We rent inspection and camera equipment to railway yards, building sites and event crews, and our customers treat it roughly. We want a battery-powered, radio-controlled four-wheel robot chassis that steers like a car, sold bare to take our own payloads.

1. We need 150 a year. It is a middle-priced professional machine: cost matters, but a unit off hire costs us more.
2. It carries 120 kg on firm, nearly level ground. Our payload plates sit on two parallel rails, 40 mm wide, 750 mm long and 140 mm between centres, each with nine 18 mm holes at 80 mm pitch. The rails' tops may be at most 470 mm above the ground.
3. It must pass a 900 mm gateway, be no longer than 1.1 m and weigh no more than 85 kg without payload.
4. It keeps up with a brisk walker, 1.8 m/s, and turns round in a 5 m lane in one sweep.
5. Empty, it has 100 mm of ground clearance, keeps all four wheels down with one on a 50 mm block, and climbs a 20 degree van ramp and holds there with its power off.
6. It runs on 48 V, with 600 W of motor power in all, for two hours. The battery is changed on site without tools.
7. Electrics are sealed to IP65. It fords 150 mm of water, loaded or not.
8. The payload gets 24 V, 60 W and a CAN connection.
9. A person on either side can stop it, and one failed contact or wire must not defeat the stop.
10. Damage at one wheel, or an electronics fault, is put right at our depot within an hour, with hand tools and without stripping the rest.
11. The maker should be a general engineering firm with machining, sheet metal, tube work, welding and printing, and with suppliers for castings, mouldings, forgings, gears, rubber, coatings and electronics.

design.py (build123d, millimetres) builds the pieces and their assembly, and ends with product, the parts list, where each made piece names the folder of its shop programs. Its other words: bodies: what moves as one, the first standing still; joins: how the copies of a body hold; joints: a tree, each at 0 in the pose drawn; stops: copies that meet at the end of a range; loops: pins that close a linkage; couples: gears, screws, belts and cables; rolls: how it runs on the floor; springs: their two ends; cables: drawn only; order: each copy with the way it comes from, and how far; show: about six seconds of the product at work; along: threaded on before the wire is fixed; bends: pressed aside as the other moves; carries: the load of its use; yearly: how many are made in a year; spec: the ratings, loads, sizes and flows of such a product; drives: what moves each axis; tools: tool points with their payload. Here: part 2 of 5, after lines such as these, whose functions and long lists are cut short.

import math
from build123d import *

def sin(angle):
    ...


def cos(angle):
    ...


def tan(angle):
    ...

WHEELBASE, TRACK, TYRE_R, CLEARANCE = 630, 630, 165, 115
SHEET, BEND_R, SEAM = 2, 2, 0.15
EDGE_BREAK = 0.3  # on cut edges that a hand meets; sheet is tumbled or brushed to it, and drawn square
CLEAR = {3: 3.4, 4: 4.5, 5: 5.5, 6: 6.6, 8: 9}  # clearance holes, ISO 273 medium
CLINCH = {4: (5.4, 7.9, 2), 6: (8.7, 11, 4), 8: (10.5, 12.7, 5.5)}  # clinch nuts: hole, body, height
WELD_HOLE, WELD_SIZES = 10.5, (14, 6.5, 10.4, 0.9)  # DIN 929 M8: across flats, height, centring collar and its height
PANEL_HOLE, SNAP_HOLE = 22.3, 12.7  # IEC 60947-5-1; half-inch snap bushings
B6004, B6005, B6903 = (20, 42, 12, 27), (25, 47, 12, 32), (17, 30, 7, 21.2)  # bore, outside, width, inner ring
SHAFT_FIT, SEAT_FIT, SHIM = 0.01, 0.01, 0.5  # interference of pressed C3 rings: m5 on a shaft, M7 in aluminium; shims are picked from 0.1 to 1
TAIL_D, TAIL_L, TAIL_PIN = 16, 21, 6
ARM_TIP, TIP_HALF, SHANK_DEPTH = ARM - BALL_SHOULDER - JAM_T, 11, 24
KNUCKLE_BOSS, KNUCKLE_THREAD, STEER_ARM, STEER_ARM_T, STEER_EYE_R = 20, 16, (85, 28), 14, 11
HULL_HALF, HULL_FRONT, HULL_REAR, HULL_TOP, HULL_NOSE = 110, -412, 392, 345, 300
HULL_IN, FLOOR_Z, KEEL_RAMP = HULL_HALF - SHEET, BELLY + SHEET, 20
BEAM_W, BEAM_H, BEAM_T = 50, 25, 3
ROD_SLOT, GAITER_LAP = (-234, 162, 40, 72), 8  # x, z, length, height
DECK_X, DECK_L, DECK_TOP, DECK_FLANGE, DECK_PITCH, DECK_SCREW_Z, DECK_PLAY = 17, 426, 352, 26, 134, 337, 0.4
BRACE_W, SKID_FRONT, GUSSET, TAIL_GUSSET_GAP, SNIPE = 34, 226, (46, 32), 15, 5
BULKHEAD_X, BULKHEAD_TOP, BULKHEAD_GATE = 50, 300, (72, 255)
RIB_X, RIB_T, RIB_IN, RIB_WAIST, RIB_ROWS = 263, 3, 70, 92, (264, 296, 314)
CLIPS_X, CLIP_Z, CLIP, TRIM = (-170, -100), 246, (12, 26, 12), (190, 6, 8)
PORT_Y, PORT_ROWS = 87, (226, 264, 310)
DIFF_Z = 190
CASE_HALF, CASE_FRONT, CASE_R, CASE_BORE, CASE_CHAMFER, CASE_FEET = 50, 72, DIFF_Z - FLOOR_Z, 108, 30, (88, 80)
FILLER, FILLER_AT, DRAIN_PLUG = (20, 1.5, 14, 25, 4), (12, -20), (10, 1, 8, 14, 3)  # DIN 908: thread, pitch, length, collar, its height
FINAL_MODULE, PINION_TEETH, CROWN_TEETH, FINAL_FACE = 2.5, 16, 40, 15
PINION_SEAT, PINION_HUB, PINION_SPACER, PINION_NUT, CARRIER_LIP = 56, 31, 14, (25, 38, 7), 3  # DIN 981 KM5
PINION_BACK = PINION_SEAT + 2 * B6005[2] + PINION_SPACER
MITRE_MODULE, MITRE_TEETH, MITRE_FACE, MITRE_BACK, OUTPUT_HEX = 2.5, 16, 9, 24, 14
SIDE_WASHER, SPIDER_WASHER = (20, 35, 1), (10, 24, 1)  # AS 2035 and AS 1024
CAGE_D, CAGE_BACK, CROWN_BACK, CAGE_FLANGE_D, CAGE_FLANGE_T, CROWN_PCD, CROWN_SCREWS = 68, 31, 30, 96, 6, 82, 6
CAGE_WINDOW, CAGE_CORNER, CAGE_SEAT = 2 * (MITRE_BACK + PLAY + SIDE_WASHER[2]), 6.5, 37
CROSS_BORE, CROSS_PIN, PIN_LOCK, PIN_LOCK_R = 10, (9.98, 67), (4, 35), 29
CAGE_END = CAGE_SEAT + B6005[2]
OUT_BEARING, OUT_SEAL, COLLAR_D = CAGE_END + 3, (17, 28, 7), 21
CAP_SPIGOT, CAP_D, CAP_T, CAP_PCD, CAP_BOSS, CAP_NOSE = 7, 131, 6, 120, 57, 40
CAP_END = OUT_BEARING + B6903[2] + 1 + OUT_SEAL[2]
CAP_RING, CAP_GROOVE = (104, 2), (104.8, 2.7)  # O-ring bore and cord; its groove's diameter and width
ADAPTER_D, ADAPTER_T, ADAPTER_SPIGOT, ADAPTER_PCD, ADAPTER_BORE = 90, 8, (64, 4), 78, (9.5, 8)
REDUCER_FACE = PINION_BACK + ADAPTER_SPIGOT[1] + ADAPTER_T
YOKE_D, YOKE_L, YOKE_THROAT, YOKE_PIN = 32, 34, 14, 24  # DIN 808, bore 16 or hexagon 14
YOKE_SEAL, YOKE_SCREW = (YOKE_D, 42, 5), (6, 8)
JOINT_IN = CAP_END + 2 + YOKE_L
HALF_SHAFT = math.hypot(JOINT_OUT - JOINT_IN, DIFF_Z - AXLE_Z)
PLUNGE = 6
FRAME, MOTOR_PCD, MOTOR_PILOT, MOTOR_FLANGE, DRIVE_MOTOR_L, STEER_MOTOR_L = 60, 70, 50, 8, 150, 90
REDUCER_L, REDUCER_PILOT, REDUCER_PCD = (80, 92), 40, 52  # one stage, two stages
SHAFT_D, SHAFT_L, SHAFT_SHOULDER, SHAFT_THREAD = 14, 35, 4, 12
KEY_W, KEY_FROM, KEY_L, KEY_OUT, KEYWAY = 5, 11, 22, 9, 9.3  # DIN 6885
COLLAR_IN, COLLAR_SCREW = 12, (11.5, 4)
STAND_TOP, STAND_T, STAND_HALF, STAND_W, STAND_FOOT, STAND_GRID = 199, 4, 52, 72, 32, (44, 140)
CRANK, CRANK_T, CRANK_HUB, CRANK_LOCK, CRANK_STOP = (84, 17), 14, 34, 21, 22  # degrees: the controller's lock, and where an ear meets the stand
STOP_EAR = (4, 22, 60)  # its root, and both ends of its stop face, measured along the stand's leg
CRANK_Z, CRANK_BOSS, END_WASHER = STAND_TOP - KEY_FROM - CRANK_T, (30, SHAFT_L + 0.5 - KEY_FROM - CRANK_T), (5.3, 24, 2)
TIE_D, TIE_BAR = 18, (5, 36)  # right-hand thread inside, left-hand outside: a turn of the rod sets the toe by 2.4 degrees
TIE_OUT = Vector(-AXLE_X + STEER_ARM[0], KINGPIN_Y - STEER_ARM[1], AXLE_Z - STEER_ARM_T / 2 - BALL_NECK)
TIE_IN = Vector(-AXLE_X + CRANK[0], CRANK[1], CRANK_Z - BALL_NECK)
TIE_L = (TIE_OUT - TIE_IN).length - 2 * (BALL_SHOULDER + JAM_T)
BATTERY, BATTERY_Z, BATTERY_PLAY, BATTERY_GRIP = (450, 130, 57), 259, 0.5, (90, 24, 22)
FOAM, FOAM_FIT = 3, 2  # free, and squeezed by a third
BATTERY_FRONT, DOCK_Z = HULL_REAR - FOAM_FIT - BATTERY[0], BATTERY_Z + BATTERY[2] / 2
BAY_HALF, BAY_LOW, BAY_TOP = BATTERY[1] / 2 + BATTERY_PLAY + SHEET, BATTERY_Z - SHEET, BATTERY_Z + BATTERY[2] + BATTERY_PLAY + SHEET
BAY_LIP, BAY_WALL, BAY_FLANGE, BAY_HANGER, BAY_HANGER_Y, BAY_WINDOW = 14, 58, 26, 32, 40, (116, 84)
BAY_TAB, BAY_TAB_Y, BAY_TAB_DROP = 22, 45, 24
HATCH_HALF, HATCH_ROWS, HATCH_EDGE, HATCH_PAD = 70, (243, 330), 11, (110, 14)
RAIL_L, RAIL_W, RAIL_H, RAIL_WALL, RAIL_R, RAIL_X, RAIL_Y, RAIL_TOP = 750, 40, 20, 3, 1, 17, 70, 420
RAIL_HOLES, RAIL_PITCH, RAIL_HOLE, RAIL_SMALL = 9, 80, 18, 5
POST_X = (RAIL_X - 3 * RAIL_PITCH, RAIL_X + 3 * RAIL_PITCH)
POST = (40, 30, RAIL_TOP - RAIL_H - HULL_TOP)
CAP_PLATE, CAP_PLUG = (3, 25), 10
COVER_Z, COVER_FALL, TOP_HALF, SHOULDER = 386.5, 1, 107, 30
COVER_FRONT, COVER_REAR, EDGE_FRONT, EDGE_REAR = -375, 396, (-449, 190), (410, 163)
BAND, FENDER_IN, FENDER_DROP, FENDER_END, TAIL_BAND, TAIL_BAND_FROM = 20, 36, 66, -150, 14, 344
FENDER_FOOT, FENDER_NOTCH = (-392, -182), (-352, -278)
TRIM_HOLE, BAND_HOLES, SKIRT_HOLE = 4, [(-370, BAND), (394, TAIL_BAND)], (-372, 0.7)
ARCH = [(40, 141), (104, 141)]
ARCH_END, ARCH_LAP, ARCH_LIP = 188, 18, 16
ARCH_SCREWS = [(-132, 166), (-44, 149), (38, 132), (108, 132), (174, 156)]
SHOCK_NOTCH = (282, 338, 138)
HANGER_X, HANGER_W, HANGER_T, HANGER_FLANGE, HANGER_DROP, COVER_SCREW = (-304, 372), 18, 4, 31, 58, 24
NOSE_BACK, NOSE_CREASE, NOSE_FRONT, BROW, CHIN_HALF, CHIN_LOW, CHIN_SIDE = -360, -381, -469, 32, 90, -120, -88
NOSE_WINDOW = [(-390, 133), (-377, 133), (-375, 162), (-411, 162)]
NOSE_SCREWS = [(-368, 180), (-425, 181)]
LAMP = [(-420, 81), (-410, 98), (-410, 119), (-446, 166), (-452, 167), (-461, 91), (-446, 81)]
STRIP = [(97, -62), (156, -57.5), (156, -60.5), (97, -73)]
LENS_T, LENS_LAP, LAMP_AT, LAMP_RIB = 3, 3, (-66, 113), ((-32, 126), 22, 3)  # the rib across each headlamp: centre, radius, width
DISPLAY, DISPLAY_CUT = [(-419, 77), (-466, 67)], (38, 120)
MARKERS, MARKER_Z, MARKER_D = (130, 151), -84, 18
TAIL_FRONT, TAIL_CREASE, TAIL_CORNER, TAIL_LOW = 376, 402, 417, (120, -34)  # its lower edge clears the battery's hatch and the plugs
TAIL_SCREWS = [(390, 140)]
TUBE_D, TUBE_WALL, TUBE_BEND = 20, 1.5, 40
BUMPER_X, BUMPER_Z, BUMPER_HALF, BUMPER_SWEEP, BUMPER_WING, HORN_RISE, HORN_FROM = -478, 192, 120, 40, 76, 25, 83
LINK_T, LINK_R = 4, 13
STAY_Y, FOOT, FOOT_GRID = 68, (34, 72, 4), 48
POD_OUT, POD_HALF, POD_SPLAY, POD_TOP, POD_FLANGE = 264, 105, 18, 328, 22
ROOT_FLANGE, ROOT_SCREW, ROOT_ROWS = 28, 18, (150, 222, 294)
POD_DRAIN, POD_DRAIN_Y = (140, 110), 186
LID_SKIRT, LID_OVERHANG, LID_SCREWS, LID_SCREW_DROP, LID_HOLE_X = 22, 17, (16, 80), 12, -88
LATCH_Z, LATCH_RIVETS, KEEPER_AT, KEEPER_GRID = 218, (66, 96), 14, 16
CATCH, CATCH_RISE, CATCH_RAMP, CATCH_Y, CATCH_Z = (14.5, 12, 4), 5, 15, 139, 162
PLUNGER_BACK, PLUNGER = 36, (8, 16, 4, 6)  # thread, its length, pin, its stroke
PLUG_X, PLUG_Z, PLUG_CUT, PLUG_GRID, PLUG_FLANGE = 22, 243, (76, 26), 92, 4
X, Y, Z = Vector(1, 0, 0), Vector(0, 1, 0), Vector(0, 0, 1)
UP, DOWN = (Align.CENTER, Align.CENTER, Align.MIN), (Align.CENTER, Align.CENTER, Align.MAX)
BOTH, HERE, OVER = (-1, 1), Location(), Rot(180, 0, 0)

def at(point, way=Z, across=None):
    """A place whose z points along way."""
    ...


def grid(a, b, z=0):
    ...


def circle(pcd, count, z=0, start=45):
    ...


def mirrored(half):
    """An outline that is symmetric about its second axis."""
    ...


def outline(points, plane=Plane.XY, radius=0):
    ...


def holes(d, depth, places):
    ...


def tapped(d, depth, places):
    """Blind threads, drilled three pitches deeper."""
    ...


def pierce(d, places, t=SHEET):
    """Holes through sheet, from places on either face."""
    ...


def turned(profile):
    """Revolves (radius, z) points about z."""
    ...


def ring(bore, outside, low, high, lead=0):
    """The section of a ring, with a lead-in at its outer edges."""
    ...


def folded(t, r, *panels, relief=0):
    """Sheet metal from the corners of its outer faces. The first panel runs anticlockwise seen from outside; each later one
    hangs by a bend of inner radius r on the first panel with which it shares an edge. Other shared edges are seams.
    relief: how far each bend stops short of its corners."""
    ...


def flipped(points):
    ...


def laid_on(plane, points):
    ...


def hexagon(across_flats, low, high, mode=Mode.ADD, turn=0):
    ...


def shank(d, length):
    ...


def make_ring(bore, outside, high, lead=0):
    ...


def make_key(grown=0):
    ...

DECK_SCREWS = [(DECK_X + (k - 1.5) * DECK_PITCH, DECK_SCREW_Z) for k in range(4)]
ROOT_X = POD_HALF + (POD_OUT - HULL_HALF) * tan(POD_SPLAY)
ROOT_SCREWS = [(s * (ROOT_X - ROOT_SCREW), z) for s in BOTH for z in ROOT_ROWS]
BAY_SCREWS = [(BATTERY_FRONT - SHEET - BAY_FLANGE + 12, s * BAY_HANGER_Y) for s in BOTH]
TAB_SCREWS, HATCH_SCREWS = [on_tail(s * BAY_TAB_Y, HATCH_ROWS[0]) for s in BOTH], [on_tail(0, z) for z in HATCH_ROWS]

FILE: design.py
ROD_AT = TIE_IN + (TIE_OUT - TIE_IN) * (HULL_HALF + SHEET / 2 - TIE_IN.Y) / (TIE_OUT.Y - TIE_IN.Y)


def make_rod_gaiter():
    """A slit curtain over the tie rod's slot, against mud and fingers; its y is the height."""
    x, z, long, high = ROD_SLOT
    with BuildPart() as gaiter:
        with BuildSketch():
            with Locations((x, z)):
                RectangleRounded(long + 2 * GAITER_LAP, high + 2 * GAITER_LAP, 6)
            with Locations((ROD_AT.X, z - GAITER_LAP - 2)):
                Rectangle(1, high + 2 * GAITER_LAP, mode=Mode.SUBTRACT)
            with Locations((ROD_AT.X, ROD_AT.Z)):
                Circle(TIE_D / 2 + 0.5, mode=Mode.SUBTRACT)
        extrude(amount=SHEET)
    return gaiter.part


def make_edge_trim():
    """z = 0 on the edge that it grips."""
    long, wide, high = TRIM
    with BuildPart() as trim:
        with Locations((0, 0, SHEET)):
            Box(wide, long, high, align=DOWN)
        Box(SHEET - 0.04, long, high, align=DOWN, mode=Mode.SUBTRACT)
    return trim.part


def make_deck():
    """Closes the hull between the cross beams, so that it doesn't twist; its screws draw the flanges to the sides."""
    def border(side, z):
        return [(DECK_X + s * DECK_L / 2, side * half, z) for s in BOTH]

    half = HULL_IN - DECK_PLAY
    with BuildPart() as deck:
        add(folded(SHEET, BEND_R, border(-1, DECK_TOP) + border(1, DECK_TOP)[::-1], *[border(s, DECK_TOP) + border(s, DECK_TOP - DECK_FLANGE)[::-1] for s in BOTH]))
        pierce(CLINCH[6][0], [at((x, s * half, z), Y) for s in BOTH for x, z in DECK_SCREWS])
        pierce(CLEAR[6], [(x, y, DECK_TOP) for x, y in BAY_SCREWS])
    return deck.part


def make_bulkhead():
    """Ties the two front brackets together; lies flat, its y is the height."""
    half, high = BULKHEAD_GATE
    with BuildPart() as bulkhead:
        with BuildSketch():
            Polygon(*mirrored([(HULL_IN - SNIPE, FLOOR_Z), (HULL_IN, FLOOR_Z + SNIPE), (HULL_IN, BULKHEAD_TOP)]), align=None)
            with Locations((0, FLOOR_Z)):
                RectangleRounded(2 * half, 2 * (high - FLOOR_Z), 20, mode=Mode.SUBTRACT)
        extrude(amount=SHEET)
    return bulkhead.part


def make_hull_rib():
    """Backs a rear bracket from floor to cross beam; its waist lets the output shaft pass. Lies flat, its y is the height."""
    top = HULL_TOP - BEAM_T
    with BuildPart() as rib:
        with BuildSketch() as plan:
            Polygon((RIB_IN, FLOOR_Z), (HULL_IN - SNIPE, FLOOR_Z), (HULL_IN, FLOOR_Z + SNIPE), (HULL_IN, top), (RIB_IN + 14, top), (RIB_IN, HULL_TOP - BEAM_H),
                    (RIB_IN, DIFF_Z + 30), (RIB_WAIST, DIFF_Z + 10), (RIB_WAIST, DIFF_Z - 10), (RIB_IN, DIFF_Z - 30), align=None)
            fillet([v for v in plan.vertices() if abs(v.X - RIB_WAIST) < 0.01], 8)
            with Locations(*[(PORT_Y, z) for z in RIB_ROWS]):
                Circle(SNAP_HOLE / 2, mode=Mode.SUBTRACT)
        extrude(amount=RIB_T)
    return rib.part


def make_cable_clip():
    wide, high, deep = CLIP
    with BuildPart() as clip:
        Box(wide + 8, high, 1.5, align=UP)
        Box(wide, high - 4, deep, align=UP)
        with Locations((0, 0, 2)):
            Box(wide + 8, high - 8, deep - 3.5, align=UP, mode=Mode.SUBTRACT)
    return clip.part


def make_cross_beam():
    with BuildPart() as beam:
        add(folded(BEAM_T, BEAM_T, [(i * BEAM_W / 2, j * HULL_IN, 0) for i, j in ((-1, -1), (1, -1), (1, 1), (-1, 1))],
                   *[[(s * BEAM_W / 2, j * HULL_IN, z) for j, z in ((-1, 0), (1, 0), (1, -BEAM_H), (-1, -BEAM_H))] for s in BOTH]))
        pierce(WELD_HOLE, [(0, s * RAIL_Y, 0) for s in BOTH], BEAM_T)
    return beam.part


HANGER_HOLE = Pos(0, HULL_IN - COVER_SCREW)


def make_cover_hanger():
    """As on the right side: its leg lies on the hull's side, its flange under the cover."""
    def border(y, z):
        return [(s * HANGER_W / 2, y, z) for s in BOTH]

    with BuildPart() as hanger:
        add(folded(HANGER_T, HANGER_T, border(HULL_IN - HANGER_FLANGE, 0) + border(HULL_IN, 0)[::-1], border(HULL_IN, 0) + border(HULL_IN, -HANGER_DROP)[::-1]))
        pierce(4, [HANGER_HOLE], HANGER_T)
    return hanger.part


# ---------------------------------------------------------------- final drive
def bevel_gear(module, teeth, mate, face, back, hub, start):
    """Straight bevel teeth, 20 degrees; the cones' apex is the origin and the gear's back lies at z = back."""
    cone, far, r = math.degrees(math.atan2(teeth, mate)), module * math.hypot(teeth, mate) / 2, module * teeth / 2
    toe, virtual, root = 1 - face / far, r / cos(cone), -1.25 * module

    def heel(height):
        return r + height * cos(cone), far * cos(cone) - height * sin(cone)

    def flank(height, side):
        press = math.acos(min(1, virtual * cos(20) / (virtual + height)))
        turn = (math.pi * module / 4 - 0.05 * module) / virtual + tan(20) - math.radians(20) - math.tan(press) + press
        x, z = heel((virtual + height) * math.cos(turn) - virtual)
        return Vector(x, side * (virtual + height) * math.sin(turn), z)

    def section(scale):
        left, right = ([flank(h, side) * scale for h in (root, 0, module)] for side in BOTH)
        sunk = Vector(-cos(cone), 0, sin(cone)) * 0.5 * scale
        return Wire([Edge.make_three_point_arc(*left), Edge.make_line(left[2], right[2]), Edge.make_three_point_arc(*right),
                     *Wire.make_polygon([right[0], right[0] + sunk, left[0] + sunk, left[0]], close=False).edges()])

    rim, under = heel(root), heel(root - 1.5)
    with BuildPart() as gear:
        turned([(0, toe * under[1]), (toe * under[0], toe * under[1]), (toe * rim[0], toe * rim[1]), rim, under, *([(hub / 2, under[1])] if hub else []), (hub / 2 or under[0], back), (0, back)])
        with PolarLocations(0, teeth, start):
            add(Solid.make_loft([section(toe + 0.002), section(0.998)], ruled=True))
    return gear.part


JOURNAL_D, PINION_END = B6005[0] + SHAFT_FIT, PINION_BACK + PINION_NUT[2] + 0.5


def make_pinion():
    """It runs in its own two bearings; the reducer's shaft slides into its shank and gives it only torque."""
    r, thread = JOURNAL_D / 2, PINION_NUT[0] / 2
    with BuildPart() as pinion:
        add(bevel_gear(FINAL_MODULE, PINION_TEETH, CROWN_TEETH, FINAL_FACE, PINION_SEAT, PINION_HUB, 0))
        turned([(0, PINION_SEAT), (r, PINION_SEAT), (r, PINION_BACK - 2), (thread, PINION_BACK - 2), (thread, PINION_END - 0.5), (thread - 0.5, PINION_END), (0, PINION_END)])
        with BuildSketch(Plane.XY.offset(PINION_END)):
            Circle(SHAFT_D / 2 + 0.02)
            Rectangle(KEYWAY, KEY_W, align=(Align.MIN, Align.CENTER))
        extrude(amount=-SHAFT_L, mode=Mode.SUBTRACT)
    return pinion.part


PINION_INNER, PINION_OUTER = (B6005[0] + 0.2, PINION_HUB), (42, B6005[1] - 0.2)


def make_pinion_inner_spacer():
    return make_ring(*PINION_INNER, PINION_SPACER, 0.3)


def make_pinion_outer_spacer():
    return make_ring(*PINION_OUTER, PINION_SPACER, 0.3)


CARRIER_NOSE, CARRIER_FACE, CARRIER_BACK = PINION_SEAT - CARRIER_LIP, CASE_FRONT + SHIM, REDUCER_FACE - ADAPTER_T
CARRIER_FIT, CARRIER_SPIGOT, CARRIER_FLATS = (B6005[1] - SEAT_FIT) / 2, ADAPTER_SPIGOT[0] / 2, 72
CARRIER_OUTSIDE = [(CARRIER_SPIGOT - 0.52, CARRIER_NOSE), (CARRIER_SPIGOT - 0.02, CARRIER_NOSE + 0.5), (CARRIER_SPIGOT - 0.02, CARRIER_FACE), (ADAPTER_D / 2, CARRIER_FACE), (ADAPTER_D / 2, CARRIER_BACK)]
CARRIER_INSIDE = [(CARRIER_SPIGOT + 0.5, CARRIER_BACK), (CARRIER_SPIGOT, CARRIER_BACK - 0.5), (CARRIER_SPIGOT, PINION_BACK - 0.5), (CARRIER_FIT + 0.5, PINION_BACK - 0.5), (CARRIER_FIT, PINION_BACK - 1),
                  (CARRIER_FIT, PINION_SEAT), (PINION_OUTER[0] / 2, PINION_SEAT), (PINION_OUTER[0] / 2, CARRIER_NOSE)]


def make_pinion_carrier():
    """The reducer's adapter clamps both outer rings against its lip."""
    with BuildPart() as carrier:
        turned(CARRIER_OUTSIDE + CARRIER_INSIDE)
        with BuildSketch():
            Rectangle(CARRIER_FLATS, CARRIER_FLATS, rotation=45)
        extrude(amount=CARRIER_BACK, mode=Mode.INTERSECT)
        holes(CLEAR[6], CARRIER_BACK - CARRIER_FACE, circle(ADAPTER_PCD, 4, CARRIER_BACK, 0))
    return carrier.part


def make_pinion_shim():
    """Sets the pinion's mounting distance."""
    with BuildPart() as shim:
        add(make_ring(ADAPTER_SPIGOT[0] + 0.4, ADAPTER_D, SHIM))
        holes(CLEAR[6], SHIM, circle(ADAPTER_PCD, 4, SHIM, 0))
    return shim.part


CROWN_THREAD = 8


def make_crown_wheel():
    with BuildPart() as crown:
        add(bevel_gear(FINAL_MODULE, CROWN_TEETH, PINION_TEETH, FINAL_FACE, CROWN_BACK, 0, 180 / CROWN_TEETH))
        Hole(CAGE_D / 2 + 0.02)
        holes(6, CROWN_THREAD, circle(CROWN_PCD, CROWN_SCREWS, CROWN_BACK, 0))
    return crown.part


def make_side_gear():
    """A short spigot carries its thrust washer."""
    bore, outside, thick = SIDE_WASHER
    with BuildPart() as gear:
        add(bevel_gear(MITRE_MODULE, MITRE_TEETH, MITRE_TEETH, MITRE_FACE, MITRE_BACK, outside - 3, 0))
        turned(ring(0, bore - 0.1, MITRE_BACK, MITRE_BACK + thick))
        hexagon(OUTPUT_HEX + 0.1, 0, MITRE_BACK + thick, Mode.SUBTRACT, 30)
    return gear.part


def make_spider_gear():
    with BuildPart() as gear:
        add(bevel_gear(MITRE_MODULE, MITRE_TEETH, MITRE_TEETH, MITRE_FACE, MITRE_BACK, SPIDER_WASHER[1], 180 / MITRE_TEETH))
        Hole(CROSS_BORE / 2 + 0.02)
    return gear.part


CROSS_PIN_HOLE = at((CROSS_PIN[0] / 2, 0, CROSS_PIN[1] / 2 + PIN_LOCK_R), X)


def make_cross_pin():
    with BuildPart() as pin:
        turned(ring(0, CROSS_PIN[0], 0, CROSS_PIN[1], 0.5))
        holes(PIN_LOCK[0] + 0.2, CROSS_PIN[0], [CROSS_PIN_HOLE])
    return pin.part


def journal(side):
    r, shoulder = JOURNAL_D / 2, B6005[3] / 2 - 0.5
    return [(shoulder, side * CAGE_SEAT), (r, side * CAGE_SEAT), (r, side * (CAGE_END - 0.5)), (r - 0.5, side * CAGE_END)]


CAGE_FLANGE = CROWN_BACK + CAGE_FLANGE_T
CAGE_OUTSIDE = [*reversed(journal(-1)), (B6005[3] / 2 - 0.5, -CAGE_BACK), (CAGE_D / 2 - 1, -CAGE_BACK), (CAGE_D / 2, 1 - CAGE_BACK), (CAGE_D / 2, CROWN_BACK),
                (CAGE_FLANGE_D / 2, CROWN_BACK), (CAGE_FLANGE_D / 2, CAGE_FLANGE), (B6005[3] / 2 - 0.5, CAGE_FLANGE), *journal(1)]


PIN_LOCK_HOLE, PIN_LOCK_SINK = at((PIN_LOCK_R, 0, -CAGE_BACK), -Z), 16


def make_diff_cage():
    with BuildPart() as cage:
        turned([(B6903[0] / 2, -CAGE_END), *CAGE_OUTSIDE, (B6903[0] / 2, CAGE_END)])
        with BuildSketch(Plane.XZ):
            RectangleRounded(CAGE_WINDOW, CAGE_WINDOW, CAGE_CORNER)
        extrude(amount=CAGE_D, both=True, mode=Mode.SUBTRACT)
        holes(CROSS_BORE, CAGE_D, [at((CAGE_D / 2, 0, 0), X)])
        holes(PIN_LOCK[0], CAGE_BACK, [PIN_LOCK_HOLE])
        holes(CLEAR[4], PIN_LOCK_SINK, [PIN_LOCK_HOLE])
        holes(CLEAR[6], CAGE_FLANGE_T, circle(CROWN_PCD, CROWN_SCREWS, CAGE_FLANGE, 0))
    return cage.part


OUTPUT_START, OUTPUT_NECK, OUTPUT_TAIL = 15, CAGE_WINDOW / 2 + 0.3, CAP_END + 1
OUTPUT_END, OUTPUT_FIT = OUTPUT_TAIL + TAIL_L, (B6903[0] + SHAFT_FIT) / 2
OUTPUT_FLATS = [(OUTPUT_START, OUTPUT_NECK), (JOINT_IN - YOKE_L, OUTPUT_END)]  # for the side gear and the inner yoke
OUTPUT_PROFILE = [(0, OUTPUT_START), (B6903[0] / 2 - 0.03, OUTPUT_START), (B6903[0] / 2 - 0.03, CAGE_END + 0.2), (COLLAR_D / 2, CAGE_END + 0.2), (COLLAR_D / 2, OUT_BEARING), (OUTPUT_FIT, OUT_BEARING),
                  (OUTPUT_FIT, OUTPUT_TAIL - 0.8), (TAIL_D / 2, OUTPUT_TAIL), (TAIL_D / 2, OUTPUT_END - 1), (TAIL_D / 2 - 1, OUTPUT_END), (0, OUTPUT_END)]


def make_output_shaft():
    with BuildPart() as shaft:
        turned(OUTPUT_PROFILE)
        for low, high in OUTPUT_FLATS:
            with BuildSketch(Plane.XY.offset(low)):
                Circle(COLLAR_D / 2)
                RegularPolygon(OUTPUT_HEX / 2, 6, major_radius=False, rotation=30, mode=Mode.SUBTRACT)
            extrude(amount=high - low, mode=Mode.SUBTRACT)
    return shaft.part


CASE_OUTLINE = [(-CASE_FRONT, -CASE_R + 14), (-CASE_FRONT + 14, -CASE_R), (CASE_R - 14, -CASE_R), (CASE_R, -CASE_R + 14), (CASE_R, CASE_R - CASE_CHAMFER), (CASE_R - CASE_CHAMFER, CASE_R),
                (-CASE_FRONT + 20, CASE_R), (-CASE_FRONT, CASE_R - 20)]
CAP_HOLES = [at((x, y, s * CASE_HALF), Z * s) for s in BOTH for x, y, _ in circle(CAP_PCD, 4)]
ADAPTER_HOLES = [at((-CASE_FRONT, y, z), -X) for y, z, _ in circle(ADAPTER_PCD, 4, start=0)]
FOOT_HOLES = [at((x, -CASE_R, z), -Y) for x, z, _ in grid(*CASE_FEET)]
CASE_THREAD, FOOT_THREAD, PORT_BORE = 13, 14, 24
BREATHER_HOLE = at((CASE_R - CASE_CHAMFER / 2, CASE_R - CASE_CHAMFER / 2, 0), X + Y)
FILLER_HOLE, OIL_DRAIN = at((CASE_R, FILLER_AT[1], -FILLER_AT[0]), X), at((0, -CASE_R, 0), -Y)  # the filler sets the oil's level and shows the crown wheel's teeth


def make_gear_case():
    """z along the axle, y up."""
    with BuildPart() as case:
        extrude(outline(CASE_OUTLINE), CASE_HALF, both=True)
        Hole(CASE_BORE / 2)
        chamfer(case.edges().filter_by(GeomType.CIRCLE), 1)
        holes(ADAPTER_SPIGOT[0], CASE_FRONT, [at((-CASE_FRONT, 0, 0), -X)])
        tapped(5, CASE_THREAD, CAP_HOLES)
        tapped(6, CASE_THREAD, ADAPTER_HOLES)
        tapped(8, FOOT_THREAD, FOOT_HOLES)
        for d, place in ((10, BREATHER_HOLE), (FILLER[0], FILLER_HOLE), (DRAIN_PLUG[0], OIL_DRAIN)):
            holes(d, PORT_BORE, [place])
    return case.part


def make_breather():
    with BuildPart() as breather:
        turned([(0, 14), (6, 14), (7, 13), (7, 8), (4, 8), (4, 0), *shank(10, 8)])
        hexagon(14, 0, 5)
        holes(3, 14, [at((0, 0, -8), -Z)])
        holes(2, 8, [at((4, 0, 6.5), X)])
    return breather.part


CAP_INNER, CAP_FACE, CAP_LIP = CASE_HALF - CAP_SPIGOT, CASE_HALF + CAP_T, OUT_BEARING + B6903[2]
GROOVE_Z = CAP_INNER + CAP_SPIGOT / 2
SMALL_SEAT, LARGE_SEAT = (B6903[1] - SEAT_FIT) / 2, (B6005[1] + 0.03) / 2  # the cage's bearings slide in against the shims that set the mesh
CAP_OUTSIDE = [(CAP_BOSS / 2, CAGE_SEAT), (CAP_BOSS / 2, CAP_INNER), (CASE_BORE / 2 - 0.52, CAP_INNER), (CASE_BORE / 2 - 0.02, CAP_INNER + 0.5), (CASE_BORE / 2 - 0.02, CASE_HALF),
               (CAP_D / 2, CASE_HALF), (CAP_D / 2, CAP_FACE), (CAP_BOSS / 2, CAP_FACE), (CAP_NOSE / 2, CAP_END)]
CAP_INSIDE = [(OUT_SEAL[1] / 2, CAP_END), (OUT_SEAL[1] / 2, CAP_LIP + 1), (13, CAP_LIP + 1), (13, CAP_LIP), (SMALL_SEAT, CAP_LIP), (SMALL_SEAT, CAGE_END + 1.5), (21, CAGE_END + 1.5),
              (21, CAGE_END + SHIM), (LARGE_SEAT, CAGE_END + SHIM), (LARGE_SEAT, CAGE_SEAT + 0.5), (LARGE_SEAT + 0.5, CAGE_SEAT)]


def make_bearing_cap():
    with BuildPart() as cap:
        turned(CAP_OUTSIDE + CAP_INSIDE)
        revolve(outline(ring(CAP_GROOVE[0], CASE_BORE, GROOVE_Z - CAP_GROOVE[1] / 2, GROOVE_Z + CAP_GROOVE[1] / 2), Plane.XZ), Axis.Z, mode=Mode.SUBTRACT)
        holes(CLEAR[5], CAP_T, circle(CAP_PCD, 4, CAP_FACE))
    return cap.part


ADAPTER_L = ADAPTER_T + ADAPTER_SPIGOT[1]
ADAPTER_OUTSIDE = [(ADAPTER_D / 2, 0), (ADAPTER_D / 2, ADAPTER_T), (ADAPTER_SPIGOT[0] / 2 - 0.02, ADAPTER_T), (ADAPTER_SPIGOT[0] / 2 - 0.02, ADAPTER_L - 0.5), (ADAPTER_SPIGOT[0] / 2 - 0.52, ADAPTER_L)]


def make_reducer_adapter():
    """z = 0 on the reducer's face."""
    with BuildPart() as adapter:
        turned([(REDUCER_PILOT / 2, 0), *ADAPTER_OUTSIDE, (REDUCER_PILOT / 2, ADAPTER_L)])
        holes(CLEAR[5], ADAPTER_L, circle(REDUCER_PCD, 4, ADAPTER_L))
        holes(*ADAPTER_BORE, circle(REDUCER_PCD, 4, ADAPTER_L))
        holes(CLEAR[6], ADAPTER_T, circle(ADAPTER_PCD, 4, ADAPTER_T, 0))
    return adapter.part


# ---------------------------------------------------------------- half shafts (origin in the cross, the ears along x)
def yoke(length, d):
    ear, gap, taper = 7, 19, (YOKE_D - d) / 2
    with BuildPart() as part:
        turned([(0, -ear - 1), (YOKE_D / 2, -ear - 1), (YOKE_D / 2, YOKE_L - 1 - taper), (d / 2, YOKE_L - 1), (d / 2, length), (0, length)])
        with BuildSketch(Plane.YZ):
            with Locations((0, YOKE_THROAT)):
                Rectangle(2 * YOKE_D, YOKE_D, align=(Align.CENTER, Align.MAX))
            SlotCenterPoint((0, YOKE_THROAT), (0, 0), 2 * ear, mode=Mode.SUBTRACT)
        extrude(amount=YOKE_D, both=True, mode=Mode.SUBTRACT)
        Box(gap, YOKE_D, 2 * YOKE_THROAT, mode=Mode.SUBTRACT)
        pierce(8.06, [at((0, 0, 0), X)], YOKE_D)
    return part.part


def make_end_yoke():
    """The hub's inner seal runs on it."""
    with BuildPart() as part:
        add(yoke(YOKE_L, YOKE_D - 1))
        holes(TAIL_D + 0.04, YOKE_L - YOKE_THROAT + 1, [(0, 0, YOKE_L)])
        pierce(TAIL_PIN, [at((0, 0, YOKE_PIN), X)], YOKE_D)
    return part.part


def make_inner_yoke():
    with BuildPart() as part:
        add(yoke(YOKE_L, YOKE_D - 1))
        hexagon(OUTPUT_HEX + 0.1, YOKE_THROAT - 1, YOKE_L, Mode.SUBTRACT, 30)
        holes(YOKE_SCREW[0], YOKE_D / 2, [at((YOKE_D / 2, 0, YOKE_PIN), X)])
    return part.part


def make_cross():
    with BuildPart() as cross:
        for way in (X, Y):
            with Locations(at((0, 0, 0), way)):
                Cylinder(4, YOKE_D - 1.5)
                Cylinder(5, 18.8)
    return cross.part


SLEEVE_END, SPLINE_HEAD = 100, 62


def make_shaft_sleeve():
    with BuildPart() as part:
        add(yoke(SLEEVE_END, 26))
        hexagon(14.1, SPLINE_HEAD, SLEEVE_END, Mode.SUBTRACT)
        holes(19, 4 + 2 * PLUNGE, [(0, 0, SPLINE_HEAD + PLUNGE)])
    return part.part


def make_shaft_spline():
    with BuildPart() as part:
        add(yoke(YOKE_L, 22))
        hexagon(14, YOKE_L, HALF_SHAFT - SPLINE_HEAD)
        with Locations((0, 0, HALF_SHAFT - SPLINE_HEAD)):
            Cylinder(9, 4, align=UP)
    return part.part


# ---------------------------------------------------------------- servo units (z out of the reducer's face, or the motor's)
def collar_seat(length):
    return at((*COLLAR_SCREW, COLLAR_IN - length), Y)


def make_reducer_case(length):
    collar = COLLAR_IN - length
    with BuildPart() as case:
        turned([(0, 3), (REDUCER_PILOT / 2 - 0.02, 3), (REDUCER_PILOT / 2 - 0.02, 0), (FRAME / 2, 0), (FRAME / 2, -length), (0, -length)])
        with BuildSketch(Plane.XY.offset(-length)):
            RectangleRounded(FRAME + 2, FRAME + 2, 5)
        extrude(amount=26)
        revolve(outline([(0, 3), (8.55, 3), (8.55, -8), (12.5, -8), (12.5, -20.2), (8.55, -20.2), (8.55, -48), (15.5, -48), (15.5, -54.2), (13.05, -54.2), (13.05, collar + 7),
                         (19, collar + 7), (19, 4 - length), (MOTOR_PILOT / 2, 4 - length), (MOTOR_PILOT / 2, -length), (0, -length)], Plane.XZ), Axis.Z, mode=Mode.SUBTRACT)
        holes(8, FRAME / 2, [at((COLLAR_SCREW[0], FRAME / 2 + 1, collar), Y)])  # stopped by a plug once the collar is tight
        holes(5, 10, circle(REDUCER_PCD, 4))
        holes(5, 12, [at(p, -Z) for p in circle(MOTOR_PCD, 4, -length)])
    return case.part


def make_reducer_output():
    with BuildPart() as shaft:
        turned([(0, SHAFT_L), (SHAFT_D / 2 - 0.5, SHAFT_L), (SHAFT_D / 2, SHAFT_L - 0.5), (SHAFT_D / 2, SHAFT_SHOULDER), (8.5, SHAFT_SHOULDER), (8.5, -8.1), (12, -8.1), (12, -20.1),
                (8.5, -20.1), (8.5, -47), (5.1, -47), (5.1, -35), (0, -35)])
        add(make_key(), mode=Mode.SUBTRACT)
        holes(5, SHAFT_THREAD, [(0, 0, SHAFT_L)])
    return shaft.part


def make_reducer_input(length):
    """Ends in a slit collar that clamps the motor's shaft."""
    low, high, seat = COLLAR_IN - length - 6, COLLAR_IN - length + 6, collar_seat(length)
    with BuildPart() as hub:
        turned([(0, -35.1), (5, -35.1), (5, -48.1), (15, -48.1), (15, -54.1), (13, -54.1), (13, high), (17, high), (17, low), (SHAFT_D / 2, low), (SHAFT_D / 2, 30.5 - length), (0, 30.5 - length)])
        with Locations((0, 0, low)):
            Box(FRAME, 1.5, 18, align=(Align.MIN, Align.CENTER, Align.MIN), mode=Mode.SUBTRACT)
        holes(7.6, FRAME, [seat * OVER])
        holes(CLEAR[4], COLLAR_SCREW[1], [seat])
        holes(4, FRAME, [seat])
    return hub.part


def motor_plugs(length):
    """The middles of the power and the encoder plug."""
    return [Vector(FRAME / 2 + 7, 0, z) for z in (-28, 16 - length)]


def make_motor(length):
    with BuildPart() as motor:
        with BuildSketch():
            RectangleRounded(FRAME, FRAME, 4)
        extrude(amount=-length)
        with BuildSketch(Plane.XY.offset(-MOTOR_FLANGE)):
            with Locations(*grid(FRAME, FRAME)):
                RectangleRounded(21, 21, 5)
        extrude(amount=-length, mode=Mode.SUBTRACT)
        Cylinder(MOTOR_PILOT / 2 - 0.02, 3, align=UP)
        for plug in motor_plugs(length):
            with Locations(plug):
                Box(14, 22, 18)
        revolve(outline([(0, 3), (7.05, 3), (7.05, -10), (15.5, -10), (15.5, 30 - length), (0, 30 - length)], Plane.XZ), Axis.Z, mode=Mode.SUBTRACT)
        holes(CLEAR[5], MOTOR_FLANGE, circle(MOTOR_PCD, 4))
    return motor.part


def make_motor_rotor(length):
    with BuildPart() as rotor:
        turned([(0, 30), (SHAFT_D / 2, 30), (SHAFT_D / 2, -10.1), (15, -10.1), (15, 30.1 - length), (0, 30.1 - length)])
    return rotor.part


# ---------------------------------------------------------------- steering
STAND_HOLES = [at(p, -Z) for p in grid(*STAND_GRID, FLOOR_Z - STAND_TOP)]


def make_steering_stand():
    def panel(y0, z0, y1, z1):
        return [(-STAND_W / 2, y0, z0), (STAND_W / 2, y0, z0), (STAND_W / 2, y1, z1), (-STAND_W / 2, y1, z1)]

    foot = FLOOR_Z + STAND_T - STAND_TOP
    with BuildPart() as stand:
        add(folded(STAND_T, STAND_T, panel(-STAND_HALF, 0, STAND_HALF, 0), *[panel(s * STAND_HALF, 0, s * STAND_HALF, foot) for s in BOTH],
                   *[panel(s * STAND_HALF, foot, s * (STAND_HALF + STAND_FOOT), foot) for s in BOTH]))
        pierce(REDUCER_PILOT + 0.2, [(0, 0, 0)], STAND_T)
        pierce(CLEAR[5], circle(REDUCER_PCD, 4), STAND_T)
        pierce(CLINCH[6][0], STAND_HOLES, STAND_T)
    return stand.part


CRANK_EYES = [(CRANK[0], s * CRANK[1]) for s in BOTH]


def make_steering_crank():
    """The keyway lies toward -x; the boss reaches just past the shaft's end; each ear stops flat on a leg of the stand."""
    (root, near, far), leg = STOP_EAR, STAND_HALF - STAND_T
    with BuildPart() as crank:
        with BuildSketch() as plan:
            with BuildLine():
                CenterArc((0, 0), CRANK_HUB / 2, 0, 360)
                for eye in CRANK_EYES:
                    CenterArc(eye, STEER_EYE_R, 0, 360)
            make_hull()
            with Locations(Rot(0, 0, -CRANK_STOP)):
                Polygon((root, 0), (far, leg / 2), (far, leg), (near, leg), align=None)
            mirror(about=Plane.XZ)
            fillet([v for v in plan.vertices() if root < v.X < CRANK[0] - STEER_EYE_R], 8)
            with Locations((CRANK[0] / 2 + 4, 0)):
                SlotOverall(44, 20, mode=Mode.SUBTRACT)
        extrude(amount=CRANK_T)
        Cylinder(CRANK_BOSS[0] / 2, CRANK_BOSS[1], align=DOWN)
        with BuildSketch():
            Circle(SHAFT_D / 2)
            Rectangle(KEYWAY, KEY_W, align=(Align.MAX, Align.CENTER))
        extrude(amount=CRANK_T, both=True, mode=Mode.SUBTRACT)
        holes(10, CRANK_T, [(*eye, CRANK_T) for eye in CRANK_EYES])
    return crank.part

TIE_HOLE = at((TIE_D / 2, 0, TIE_L - TIE_BAR[1]), X)  # for a tommy bar


def make_tie_rod():
    with BuildPart() as rod:
        turned(ring(0, TIE_D, 0, TIE_L, 0.5))
        tapped(12, SHANK_DEPTH, [at((0, 0, 0), -Z), at((0, 0, TIE_L))])
        holes(TIE_BAR[0], TIE_D, [TIE_HOLE])
    return rod.part


# ---------------------------------------------------------------- battery
DOCK = at((BATTERY_FRONT, 0, DOCK_Z), X, Y)
DOCK_SCREWS = [DOCK * Pos(s * PLUG_GRID / 2, 0) for s in BOTH]
BAY_SHELF = DECK_TOP - SHEET - BAY_HANGER - SHEET


def make_battery():
    """z from its socket to its grip, y up."""
    long, wide, high = BATTERY
    grip_wide, grip_high, grip_deep = BATTERY_GRIP
    with BuildPart() as battery:
        with BuildSketch():
            RectangleRounded(wide, high, 4)
        extrude(amount=long)
        chamfer(battery.edges().group_by(Axis.Z)[0], 3)
        with BuildSketch():
            RectangleRounded(PLUG_GRID + 18, PLUG_CUT[1] + 14, 4)
        extrude(amount=PLUG_FLANGE + 6, mode=Mode.SUBTRACT)
        with BuildSketch():
            RectangleRounded(PLUG_CUT[0] + 0.2, PLUG_CUT[1] + 0.2, 5.1)
        extrude(amount=PLUG_NOSE + 1, mode=Mode.SUBTRACT)
        with Locations((0, grip_high / 4, long)):
            Box(grip_wide, grip_high, grip_deep, align=DOWN, mode=Mode.SUBTRACT)
        with Locations((0, 0.75 * grip_high, long)):
            Box(grip_wide, 8, 4, align=(Align.CENTER, Align.MAX, Align.MAX))
    return battery.part


def make_battery_tray():
    """A channel with lips. Its front wall carries the dock and hangs from the deck; two tabs lie outside the tail plate."""
    def border(y, z):
        return [(x, y, z) for x in (start, end)]

    def wall(x, z):
        return [(x, s * BAY_WALL, z) for s in BOTH]

    def tab(side, z):
        return [(HULL_REAR, side * y, z) for y in (inner, outer)]

    front, start, end, notch = BATTERY_FRONT - SHEET, BATTERY_FRONT + 6, HULL_REAR - 0.5, HULL_REAR - 6
    inner, outer = BAY_TAB_Y - BAY_TAB / 2, BAY_TAB_Y + BAY_TAB / 2
    half = [(front, BAY_WALL), (start, BAY_WALL), (start, BAY_HALF), (end, BAY_HALF), (end, outer + 3), (notch, outer + 3), (notch, outer), (HULL_REAR, outer), (HULL_REAR, inner), (notch, inner)]
    base = [(x, y, BAY_LOW) for x, y in half]
    with BuildPart() as tray:
        add(folded(SHEET, BEND_R, base + flipped(base)[::-1], wall(front, BAY_LOW) + wall(front, BAY_SHELF)[::-1], wall(front, BAY_SHELF) + wall(front - BAY_FLANGE, BAY_SHELF)[::-1],
                   *[panel for s in BOTH for panel in (border(s * BAY_HALF, BAY_LOW) + border(s * BAY_HALF, BAY_TOP)[::-1],
                                                       border(s * BAY_HALF, BAY_TOP) + border(s * (BAY_HALF - BAY_LIP), BAY_TOP)[::-1],
                                                       tab(s, BAY_LOW) + tab(s, BAY_LOW - BAY_TAB_DROP)[::-1])]))
        with BuildSketch(Plane.XY.offset(BAY_LOW)):
            with Locations(((start + end) / 2, 0)):
                with GridLocations(BAY_WINDOW[0] + 18, 0, 3, 1):
                    RectangleRounded(*BAY_WINDOW, 12)
        extrude(amount=SHEET, mode=Mode.SUBTRACT)
        with BuildSketch(Plane(DOCK)):
            RectangleRounded(*PLUG_CUT, 3)
        extrude(amount=-SHEET, mode=Mode.SUBTRACT)
        pierce(CLINCH[4][0], DOCK_SCREWS)
        pierce(CLINCH[6][0], [(x, y, BAY_SHELF) for x, y in BAY_SCREWS])
        pierce(CLEAR[6], TAB_SCREWS)
    return tray.part


def make_battery_hatch():
    """Holds the pack in its dock; lies flat, its y is the height."""
    tongue, (low, high) = BAY_TAB_Y - BAY_TAB / 2 - 2, HATCH_ROWS
    with BuildPart() as hatch:
        with BuildSketch():
            add(outline(mirrored([(tongue, low - HATCH_EDGE), (tongue, BATTERY_Z + 0.5), (HATCH_HALF, BATTERY_Z + 0.5), (HATCH_HALF, high + HATCH_EDGE)]), radius=3))
            with Locations(*[(0, z) for z in HATCH_ROWS]):
                Circle(CLEAR[6] / 2, mode=Mode.SUBTRACT)
        extrude(amount=SHEET)
    return hatch.part


def make_battery_pad():
    with BuildPart() as pad:
        Box(*HATCH_PAD, FOAM, align=DOWN)
    return pad.part


# ---------------------------------------------------------------- rails
RAIL_BIG = [(k - RAIL_HOLES // 2) * RAIL_PITCH for k in range(RAIL_HOLES)]
RAIL_FINE = [(k - RAIL_HOLES / 2) * RAIL_PITCH for k in range(RAIL_HOLES + 1)]
RAIL_BOLTS = [x - RAIL_X for x in POST_X]
RAIL_DRAINS = (RAIL_FINE[0], RAIL_FINE[-1])  # rain leaves through the underside at either end


def make_rail():
    with BuildPart() as rail:
        with BuildSketch(Plane.YZ):
            RectangleRounded(RAIL_W, RAIL_H, RAIL_R)
            Rectangle(RAIL_W - 2 * RAIL_WALL, RAIL_H - 2 * RAIL_WALL, mode=Mode.SUBTRACT)
        extrude(amount=RAIL_L / 2, both=True)
        pierce(RAIL_HOLE, [(x, 0, RAIL_H / 2) for x in RAIL_BIG], RAIL_WALL)
        pierce(RAIL_SMALL, [(x, 0, RAIL_H / 2) for x in RAIL_FINE], RAIL_WALL)
        chamfer(rail.edges().filter_by(GeomType.CIRCLE).group_by(Axis.Z)[-1], EDGE_BREAK)
        pierce(CLEAR[8], [(x, 0, -RAIL_H / 2) for x in RAIL_BOLTS], RAIL_WALL)
        pierce(RAIL_SMALL, [(x, 0, -RAIL_H / 2) for x in RAIL_DRAINS], RAIL_WALL)
    return rail.part


def make_rail_post():
    with BuildPart() as post:
        Box(*POST, align=UP)
        Hole(CLEAR[8] / 2)
    return post.part


def make_rail_cap():
    """z = 0 on the rail's end, y up."""
    thick, high = CAP_PLATE
    wide, deep = RAIL_W - 2 * RAIL_WALL, RAIL_H - 2 * RAIL_WALL
    with BuildPart() as cap:
        with BuildSketch():
            with Locations((0, (RAIL_H - high) / 2 + 1)):
                RectangleRounded(RAIL_W, high, 1.5)
        extrude(amount=thick)
        with BuildSketch():
            RectangleRounded(wide - 0.4, deep - 0.4, 2)
            RectangleRounded(wide - 5, deep - 5, 1, mode=Mode.SUBTRACT)
        extrude(amount=-CAP_PLUG)
        chamfer(cap.faces().sort_by(Axis.Z)[0].outer_wire().edges(), 0.8)
    return cap.part


# ---------------------------------------------------------------- cover and masks (z = 0 on the cover's top)
def shoulder(x, y, lift=0):
    """The point over (x, y) on a face that lies lift above the cover's shoulder."""
    return (x, y, lift / cos(SHOULDER) - (abs(y) - TOP_HALF) * tan(SHOULDER))


def on_shoulder(x, y, lift=0):
    """A place on the shoulder, raised along its normal."""
    normal = Vector(0, math.copysign(sin(SHOULDER), y), cos(SHOULDER))
    return at(Vector(shoulder(x, y)) + normal * lift, normal)


def edge(x, drop=0, inward=0, lift=0):
    """A point on the shoulder's lower edge, which runs in toward the tail, or below and inside of it."""
    x, y, z = shoulder(x, EDGE_FRONT[1] + (x - EDGE_FRONT[0]) * (EDGE_REAR[1] - EDGE_FRONT[1]) / (EDGE_REAR[0] - EDGE_FRONT[0]), lift)
    return (x, y - inward, z - drop)


def fender(x, share):
    return edge(x, BAND + share * FENDER_DROP, share * FENDER_IN)


def both_sides(points):
    return [(x, s * y) for s in BOTH for x, y in points]


COVER_SCREWS = [(x, s * (HULL_IN - COVER_SCREW), 0) for s in BOTH for x in HANGER_X]  # under the rails


def make_cover():
    front, rear = EDGE_FRONT[0], EDGE_REAR[0]
    side = [shoulder(COVER_FRONT, TOP_HALF), edge(front), edge(FENDER_END), *[shoulder(*p) for p in ARCH], edge(ARCH_END), edge(SHOCK_NOTCH[0]), shoulder(SHOCK_NOTCH[0] + 8, SHOCK_NOTCH[2]),
            shoulder(*SHOCK_NOTCH[1:]), edge(TAIL_BAND_FROM), edge(rear), shoulder(COVER_REAR, TOP_HALF)]
    band = [edge(front), edge(front, BAND), edge(FENDER_END - 4, BAND), edge(FENDER_END)]
    under = [band[1], fender(FENDER_FOOT[0], 1), fender(FENDER_NOTCH[0] - 8, 1), fender(FENDER_NOTCH[0], 0.4), fender(FENDER_NOTCH[1], 0.4), fender(FENDER_NOTCH[1] + 30, 0.8),
             fender(FENDER_FOOT[1], 1), band[2]]
    tail = [edge(TAIL_BAND_FROM), edge(TAIL_BAND_FROM + 12, TAIL_BAND), edge(rear, TAIL_BAND), edge(rear)]
    with BuildPart() as cover:
        add(folded(SHEET, BEND_R, [(x, s * TOP_HALF, 0) for x, s in ((COVER_FRONT, -1), (COVER_REAR, -1), (COVER_REAR, 1), (COVER_FRONT, 1))],
                   *[p for panel in (side, band, under, tail) for p in (panel, flipped(panel))]))
        with BuildSketch():
            with Locations(*[(x / cos(COVER_FALL), s * RAIL_Y) for x in POST_X for s in BOTH]):
                RectangleRounded(POST[0] + 3, POST[1] + 3, 2)
        extrude(amount=-SHEET, mode=Mode.SUBTRACT)
        pierce(CLEAR[4], COVER_SCREWS + [on_shoulder(*p) for p in both_sides(ARCH_SCREWS)])
        pierce(CLINCH[4][0], [on_shoulder(*p) for p in both_sides(NOSE_SCREWS + TAIL_SCREWS)])
        for spot, panel in [(edge(x, high / 2 + 1), band) for x, high in BAND_HOLES] + [(fender(*SKIRT_HOLE), under)]:
            normal = tuple(Face(Wire.make_polygon(panel)).normal_at())
            pierce(TRIM_HOLE, [at(spot, normal), at(*flipped([spot, normal]))])
    return cover.part


def make_right_arch():
    start, end = FENDER_END + 4, ARCH_END + 4
    plate = [edge(start, lift=-SHEET), edge(end, lift=-SHEET), shoulder(end, ARCH[1][1] + 8, -SHEET), shoulder(ARCH[1][0] + 8, ARCH[1][1] - ARCH_LAP - 2, -SHEET),
             shoulder(ARCH[0][0] - 8, ARCH[0][1] - ARCH_LAP - 2, -SHEET), shoulder(start, ARCH_SCREWS[0][1] - 10, -SHEET)]
    with BuildPart() as arch:
        add(folded(SHEET, BEND_R, plate[::-1], [plate[0], plate[1], edge(end, ARCH_LIP - 4, lift=-SHEET), edge(start, ARCH_LIP - 4, lift=-SHEET)]))
        pierce(CLINCH[4][0], [on_shoulder(*p, -SHEET) for p in ARCH_SCREWS])
    return arch.part


def make_left_arch():
    return mirror(make_right_arch(), Plane.XZ)


def brow(x, y):
    return (x, y, SHEET - (NOSE_CREASE - x) * tan(BROW))


MASK_HALF = TOP_HALF + SHEET * tan(SHOULDER / 2)
NOSE_SIDE = shoulder(0, EDGE_FRONT[1] + 1, SHEET)
NOSE_CORNER = brow(NOSE_CREASE - (SHEET - NOSE_SIDE[2]) / tan(BROW), NOSE_SIDE[1])
CHIN_CORNER = brow(NOSE_FRONT, CHIN_HALF)
BROW_PLANE = Plane(brow(NOSE_CREASE, 0), x_dir=(cos(BROW), 0, sin(BROW)), z_dir=(-sin(BROW), 0, cos(BROW)))
DISPLAY_AT = BROW_PLANE.location * Pos(((DISPLAY[0][0] + DISPLAY[1][0]) / 2 - NOSE_CREASE) / cos(BROW) + 1, 0)


def cheek(y, z):
    """A point on one of the chin's swept faces."""
    return (NOSE_FRONT + (abs(y) - CHIN_HALF) * (NOSE_CORNER[0] - NOSE_FRONT) / (NOSE_CORNER[1] - CHIN_HALF), y, z)


def cheek_plane(side):
    a, b = Vector(cheek(side * CHIN_HALF, 0)), Vector(cheek(side * NOSE_CORNER[1], 0))
    return Plane(a, x_dir=b - a, z_dir=(b - a).cross(Z) * -side)


def lamp_outline(side=1):
    return laid_on(BROW_PLANE, [brow(x, side * y) for x, y in LAMP])


def strip_outline(side=1):
    return laid_on(cheek_plane(side), [cheek(side * y, z) for y, z in STRIP])


def make_nose_mask():
    crease = brow(NOSE_CREASE, MASK_HALF)
    right = [crease, NOSE_CORNER, CHIN_CORNER]
    top = [crease, (NOSE_BACK, MASK_HALF, SHEET)]
    wing = [*top, edge(NOSE_BACK, lift=SHEET), NOSE_CORNER]
    chin = [CHIN_CORNER, cheek(CHIN_HALF, CHIN_LOW)]
    swept = [*chin, cheek(NOSE_CORNER[1], CHIN_SIDE), NOSE_CORNER]
    (u, v), radius, wide = LAMP_RIB
    with BuildSketch() as rib:
        Circle(radius + wide / 2)
        Circle(radius - wide / 2, mode=Mode.SUBTRACT)
    with BuildPart() as mask:
        add(folded(SHEET, BEND_R, right + flipped(right)[::-1], top + flipped(top)[::-1], chin + flipped(chin)[::-1], wing, flipped(wing), swept, flipped(swept), relief=1))
        with Locations(DISPLAY_AT):
            Box(*DISPLAY_CUT, 2 * SHEET + 1, mode=Mode.SUBTRACT)
        for side in BOTH:
            plane = Plane(on_shoulder(0, side * TOP_HALF, SHEET))
            extrude(outline(laid_on(plane, [shoulder(x, side * y, SHEET) for x, y in NOSE_WINDOW]), plane, 1.5), SHEET + 0.5, both=True, mode=Mode.SUBTRACT)
            with BuildSketch(BROW_PLANE):
                add(outline(lamp_outline(side), radius=2))
                with Locations((u, side * v)):
                    add(rib.sketch, mode=Mode.SUBTRACT)
            extrude(amount=SHEET + 0.5, both=True, mode=Mode.SUBTRACT)
            extrude(outline(strip_outline(side), cheek_plane(side), 1), SHEET + 0.5, both=True, mode=Mode.SUBTRACT)
            pierce(10.2, [at(cheek(side * y, MARKER_Z), cheek_plane(side).z_dir) for y in MARKERS])
        pierce(CLEAR[4], [on_shoulder(*p, SHEET) for p in both_sides(NOSE_SCREWS)])
    return mask.part


def make_tail_mask():
    crease, corner = (TAIL_CREASE, MASK_HALF, SHEET), edge(TAIL_CORNER, lift=SHEET)
    right = [crease, corner, (TAIL_CREASE + (TAIL_CORNER - TAIL_CREASE) * (SHEET - TAIL_LOW[1]) / (SHEET - corner[2]), *TAIL_LOW)]
    top = [crease, (TAIL_FRONT + 10, MASK_HALF, SHEET)]
    wing = [*top, edge(TAIL_FRONT, lift=SHEET), corner]
    with BuildPart() as mask:
        add(folded(SHEET, BEND_R, flipped(right) + right[::-1], top + flipped(top)[::-1], wing, flipped(wing), relief=1))
        pierce(CLEAR[4], [on_shoulder(*p, SHEET) for p in both_sides(TAIL_SCREWS)])
    return mask.part


def make_lens(window, lap):
    with BuildPart() as lens:
        with BuildSketch():
            Polygon(*window, align=None)
            offset(amount=lap)
        extrude(amount=LENS_T)
    return lens.part


def make_lamp_lens():
    return make_lens(lamp_outline(), LENS_LAP)


def make_strip_lens():
    return make_lens(strip_outline(), LENS_LAP - 1)


def display_outline():
    return laid_on(Plane(DISPLAY_AT), [brow(x, y) for x, y in DISPLAY] + [brow(x, -y) for x, y in reversed(DISPLAY)])


def make_display_bezel():
    with BuildPart() as bezel:
        with BuildSketch():
            add(outline(display_outline(), radius=3))
            RectangleRounded(*DISPLAY_CUT, 1, mode=Mode.SUBTRACT)
        extrude(amount=LENS_T)
    return bezel.part


def make_display_window():
    with BuildPart() as window:
        with BuildSketch():
            add(outline(display_outline(), radius=3))
            offset(amount=-1)
        extrude(amount=LENS_T)
    return window.part


def make_display():
    """z = 0 on the mask's inner face."""
    with BuildPart() as display:
        Box(DISPLAY_CUT[0] + 6, DISPLAY_CUT[1] + 12, 8, align=DOWN)
        Box(DISPLAY_CUT[0] - 1, DISPLAY_CUT[1] - 1, SHEET + 2, align=UP)
        with Locations((8, 0, -8)):
            Box(12, 24, 6, align=DOWN)
    return display.part


def make_lamp_module():
    with BuildPart() as lamp:
        with BuildSketch():
            RectangleRounded(26, 44, 4)
        extrude(amount=-9)
    return lamp.part


def make_marker_lamp():
    with BuildPart() as lamp:
        with BuildSketch(Plane.XZ):
            with BuildLine():
                RadiusArc((0, 4), (MARKER_D / 2, 1.5), 18)
                Polyline((MARKER_D / 2, 1.5), (MARKER_D / 2, 0), (5, 0), (5, -16), (0, -16), (0, 4))
            make_face()
        revolve(axis=Axis.Z)
    return lamp.part


# ---------------------------------------------------------------- bumper (origin in the middle of its tube)
WING_WAY = Vector(sin(BUMPER_SWEEP), cos(BUMPER_SWEEP), 0)
WING_END = Vector(0, BUMPER_HALF, 0) + WING_WAY * BUMPER_WING
BUMPER_LINE = [Vector(WING_END.X, -WING_END.Y), Y * -BUMPER_HALF, Y * BUMPER_HALF, WING_END]
HORN_LINE = [Y * HORN_FROM, *BUMPER_LINE[2:]]
STAY_L = HULL_FRONT - FOOT[2] - BUMPER_X


def bent_tube(*points):
    with BuildPart() as tube:
        with BuildLine() as path:
            FilletPolyline(*points, radius=TUBE_BEND)
        with BuildSketch(Plane(points[0], z_dir=points[1] - points[0])):
            Circle(TUBE_D / 2)
            Circle(TUBE_D / 2 - TUBE_WALL, mode=Mode.SUBTRACT)
        sweep(path=path.line)
    return tube.part


def make_bumper_tube():
    return bent_tube(*BUMPER_LINE)


def make_bumper_horn():
    return bent_tube(*HORN_LINE)


def make_bumper_link(saddle):
    """Closes the ends of both tubes; with a saddle it closes the horn's inner end and stands on the main tube."""
    with BuildPart() as link:
        with BuildSketch():
            SlotCenterPoint((0, HORN_RISE / 2), (0, 0), 2 * LINK_R)
            if saddle:
                Circle(TUBE_D / 2, mode=Mode.SUBTRACT)
                with Locations((0, 3)):
                    Rectangle(4 * LINK_R, 2 * LINK_R, align=(Align.CENTER, Align.MAX), mode=Mode.SUBTRACT)
        extrude(amount=LINK_T)
    return link.part


def make_bumper_end():
    return make_bumper_link(False)


def make_bumper_saddle():
    return make_bumper_link(True)


STAY_LAND = 4


def make_bumper_stay():
    with BuildPart() as stay:
        with Locations(at((STAY_LAND, 0, 0), X)):
            Cylinder(TUBE_D / 2, STAY_L - STAY_LAND, align=UP)
            Cylinder(TUBE_D / 2 - TUBE_WALL, STAY_L - STAY_LAND, align=UP, mode=Mode.SUBTRACT)
        Hole(TUBE_D / 2)
    return stay.part


def make_bumper_foot():
    with BuildPart() as foot:
        with BuildSketch():
            RectangleRounded(*FOOT[:2], 8)
            with Locations(*[(0, s * FOOT_GRID / 2) for s in BOTH]):
                Circle(CLEAR[8] / 2, mode=Mode.SUBTRACT)
            Circle(3, mode=Mode.SUBTRACT)  # vents the stay
        extrude(amount=FOOT[2])
    return foot.part


# ---------------------------------------------------------------- side pods (as on the right side)
def splay(y, grown=0):
    """Half the pod's length at y, on a face that lies grown outside its end wall."""
    return POD_HALF + (POD_OUT - y) * tan(POD_SPLAY) + grown / cos(POD_SPLAY)


def on_wall(end, back, z, grown=0):
    """A place on an end wall, back from the pod's mouth; x runs toward the hull."""
    normal, way = Vector(end * cos(POD_SPLAY), sin(POD_SPLAY)), Vector(end * sin(POD_SPLAY), -cos(POD_SPLAY))
    return at(Vector(end * POD_HALF, POD_OUT, z) + way * back + normal * grown, normal, way)


def lid_screws(tail):
    """On the outer face of the lid: two in its skirt at the front, two on top at the tail."""
    return ([on_wall(-tail, back, POD_TOP - LID_SCREW_DROP, SHEET) for back in LID_SCREWS]
            + [at((tail * (splay(POD_OUT - back) - POD_FLANGE / 2 - 2), POD_OUT - back, POD_TOP + SHEET)) for back in LID_SCREWS])


def pod_edge(end, z, inward=0):
    return [(end * (splay(y) - inward), y, z) for y in (HULL_HALF, POD_OUT)]


def pod_sheet(end, low, *floor):
    """An end wall with its top flange and the flange that is screwed to the hull; the holes of the latch, and of either side's lid and plunger."""
    root = [(end * (ROOT_X - inward), HULL_HALF, z) for inward, z in ((0, low), (0, POD_TOP), (ROOT_FLANGE, POD_TOP - ROOT_FLANGE), (ROOT_FLANGE, low + ROOT_FLANGE))]
    with BuildPart() as pod:
        wall = (pod_edge(end, low) + pod_edge(end, POD_TOP)[::-1])[::end]
        add(folded(SHEET, BEND_R, wall, pod_edge(end, POD_TOP) + pod_edge(end, POD_TOP, POD_FLANGE)[::-1], root, *floor))
        pierce(CLINCH[4][0], [place * Pos(0, 0, -SHEET) for tail in BOTH for place in lid_screws(tail)])
        pierce(CLINCH[6][0], [at((x, HULL_HALF, z), Y) for x, z in ROOT_SCREWS])
        pierce(CLINCH[PLUNGER[0]][0], [on_wall(end, PLUNGER_BACK, CATCH_Z)])
        pierce(3.1, [on_wall(end, back, LATCH_Z) for back in LATCH_RIVETS])
    return pod.part


def make_pod():
    with BuildPart() as pod:
        add(pod_sheet(-1, CLEARANCE, pod_edge(-1, CLEARANCE) + pod_edge(1, CLEARANCE)[::-1]))
        with BuildSketch(Plane.XY.offset(CLEARANCE)):
            with Locations((0, POD_DRAIN_Y)):
                RectangleRounded(*POD_DRAIN, 15)
        extrude(amount=SHEET, mode=Mode.SUBTRACT)
    return pod.part
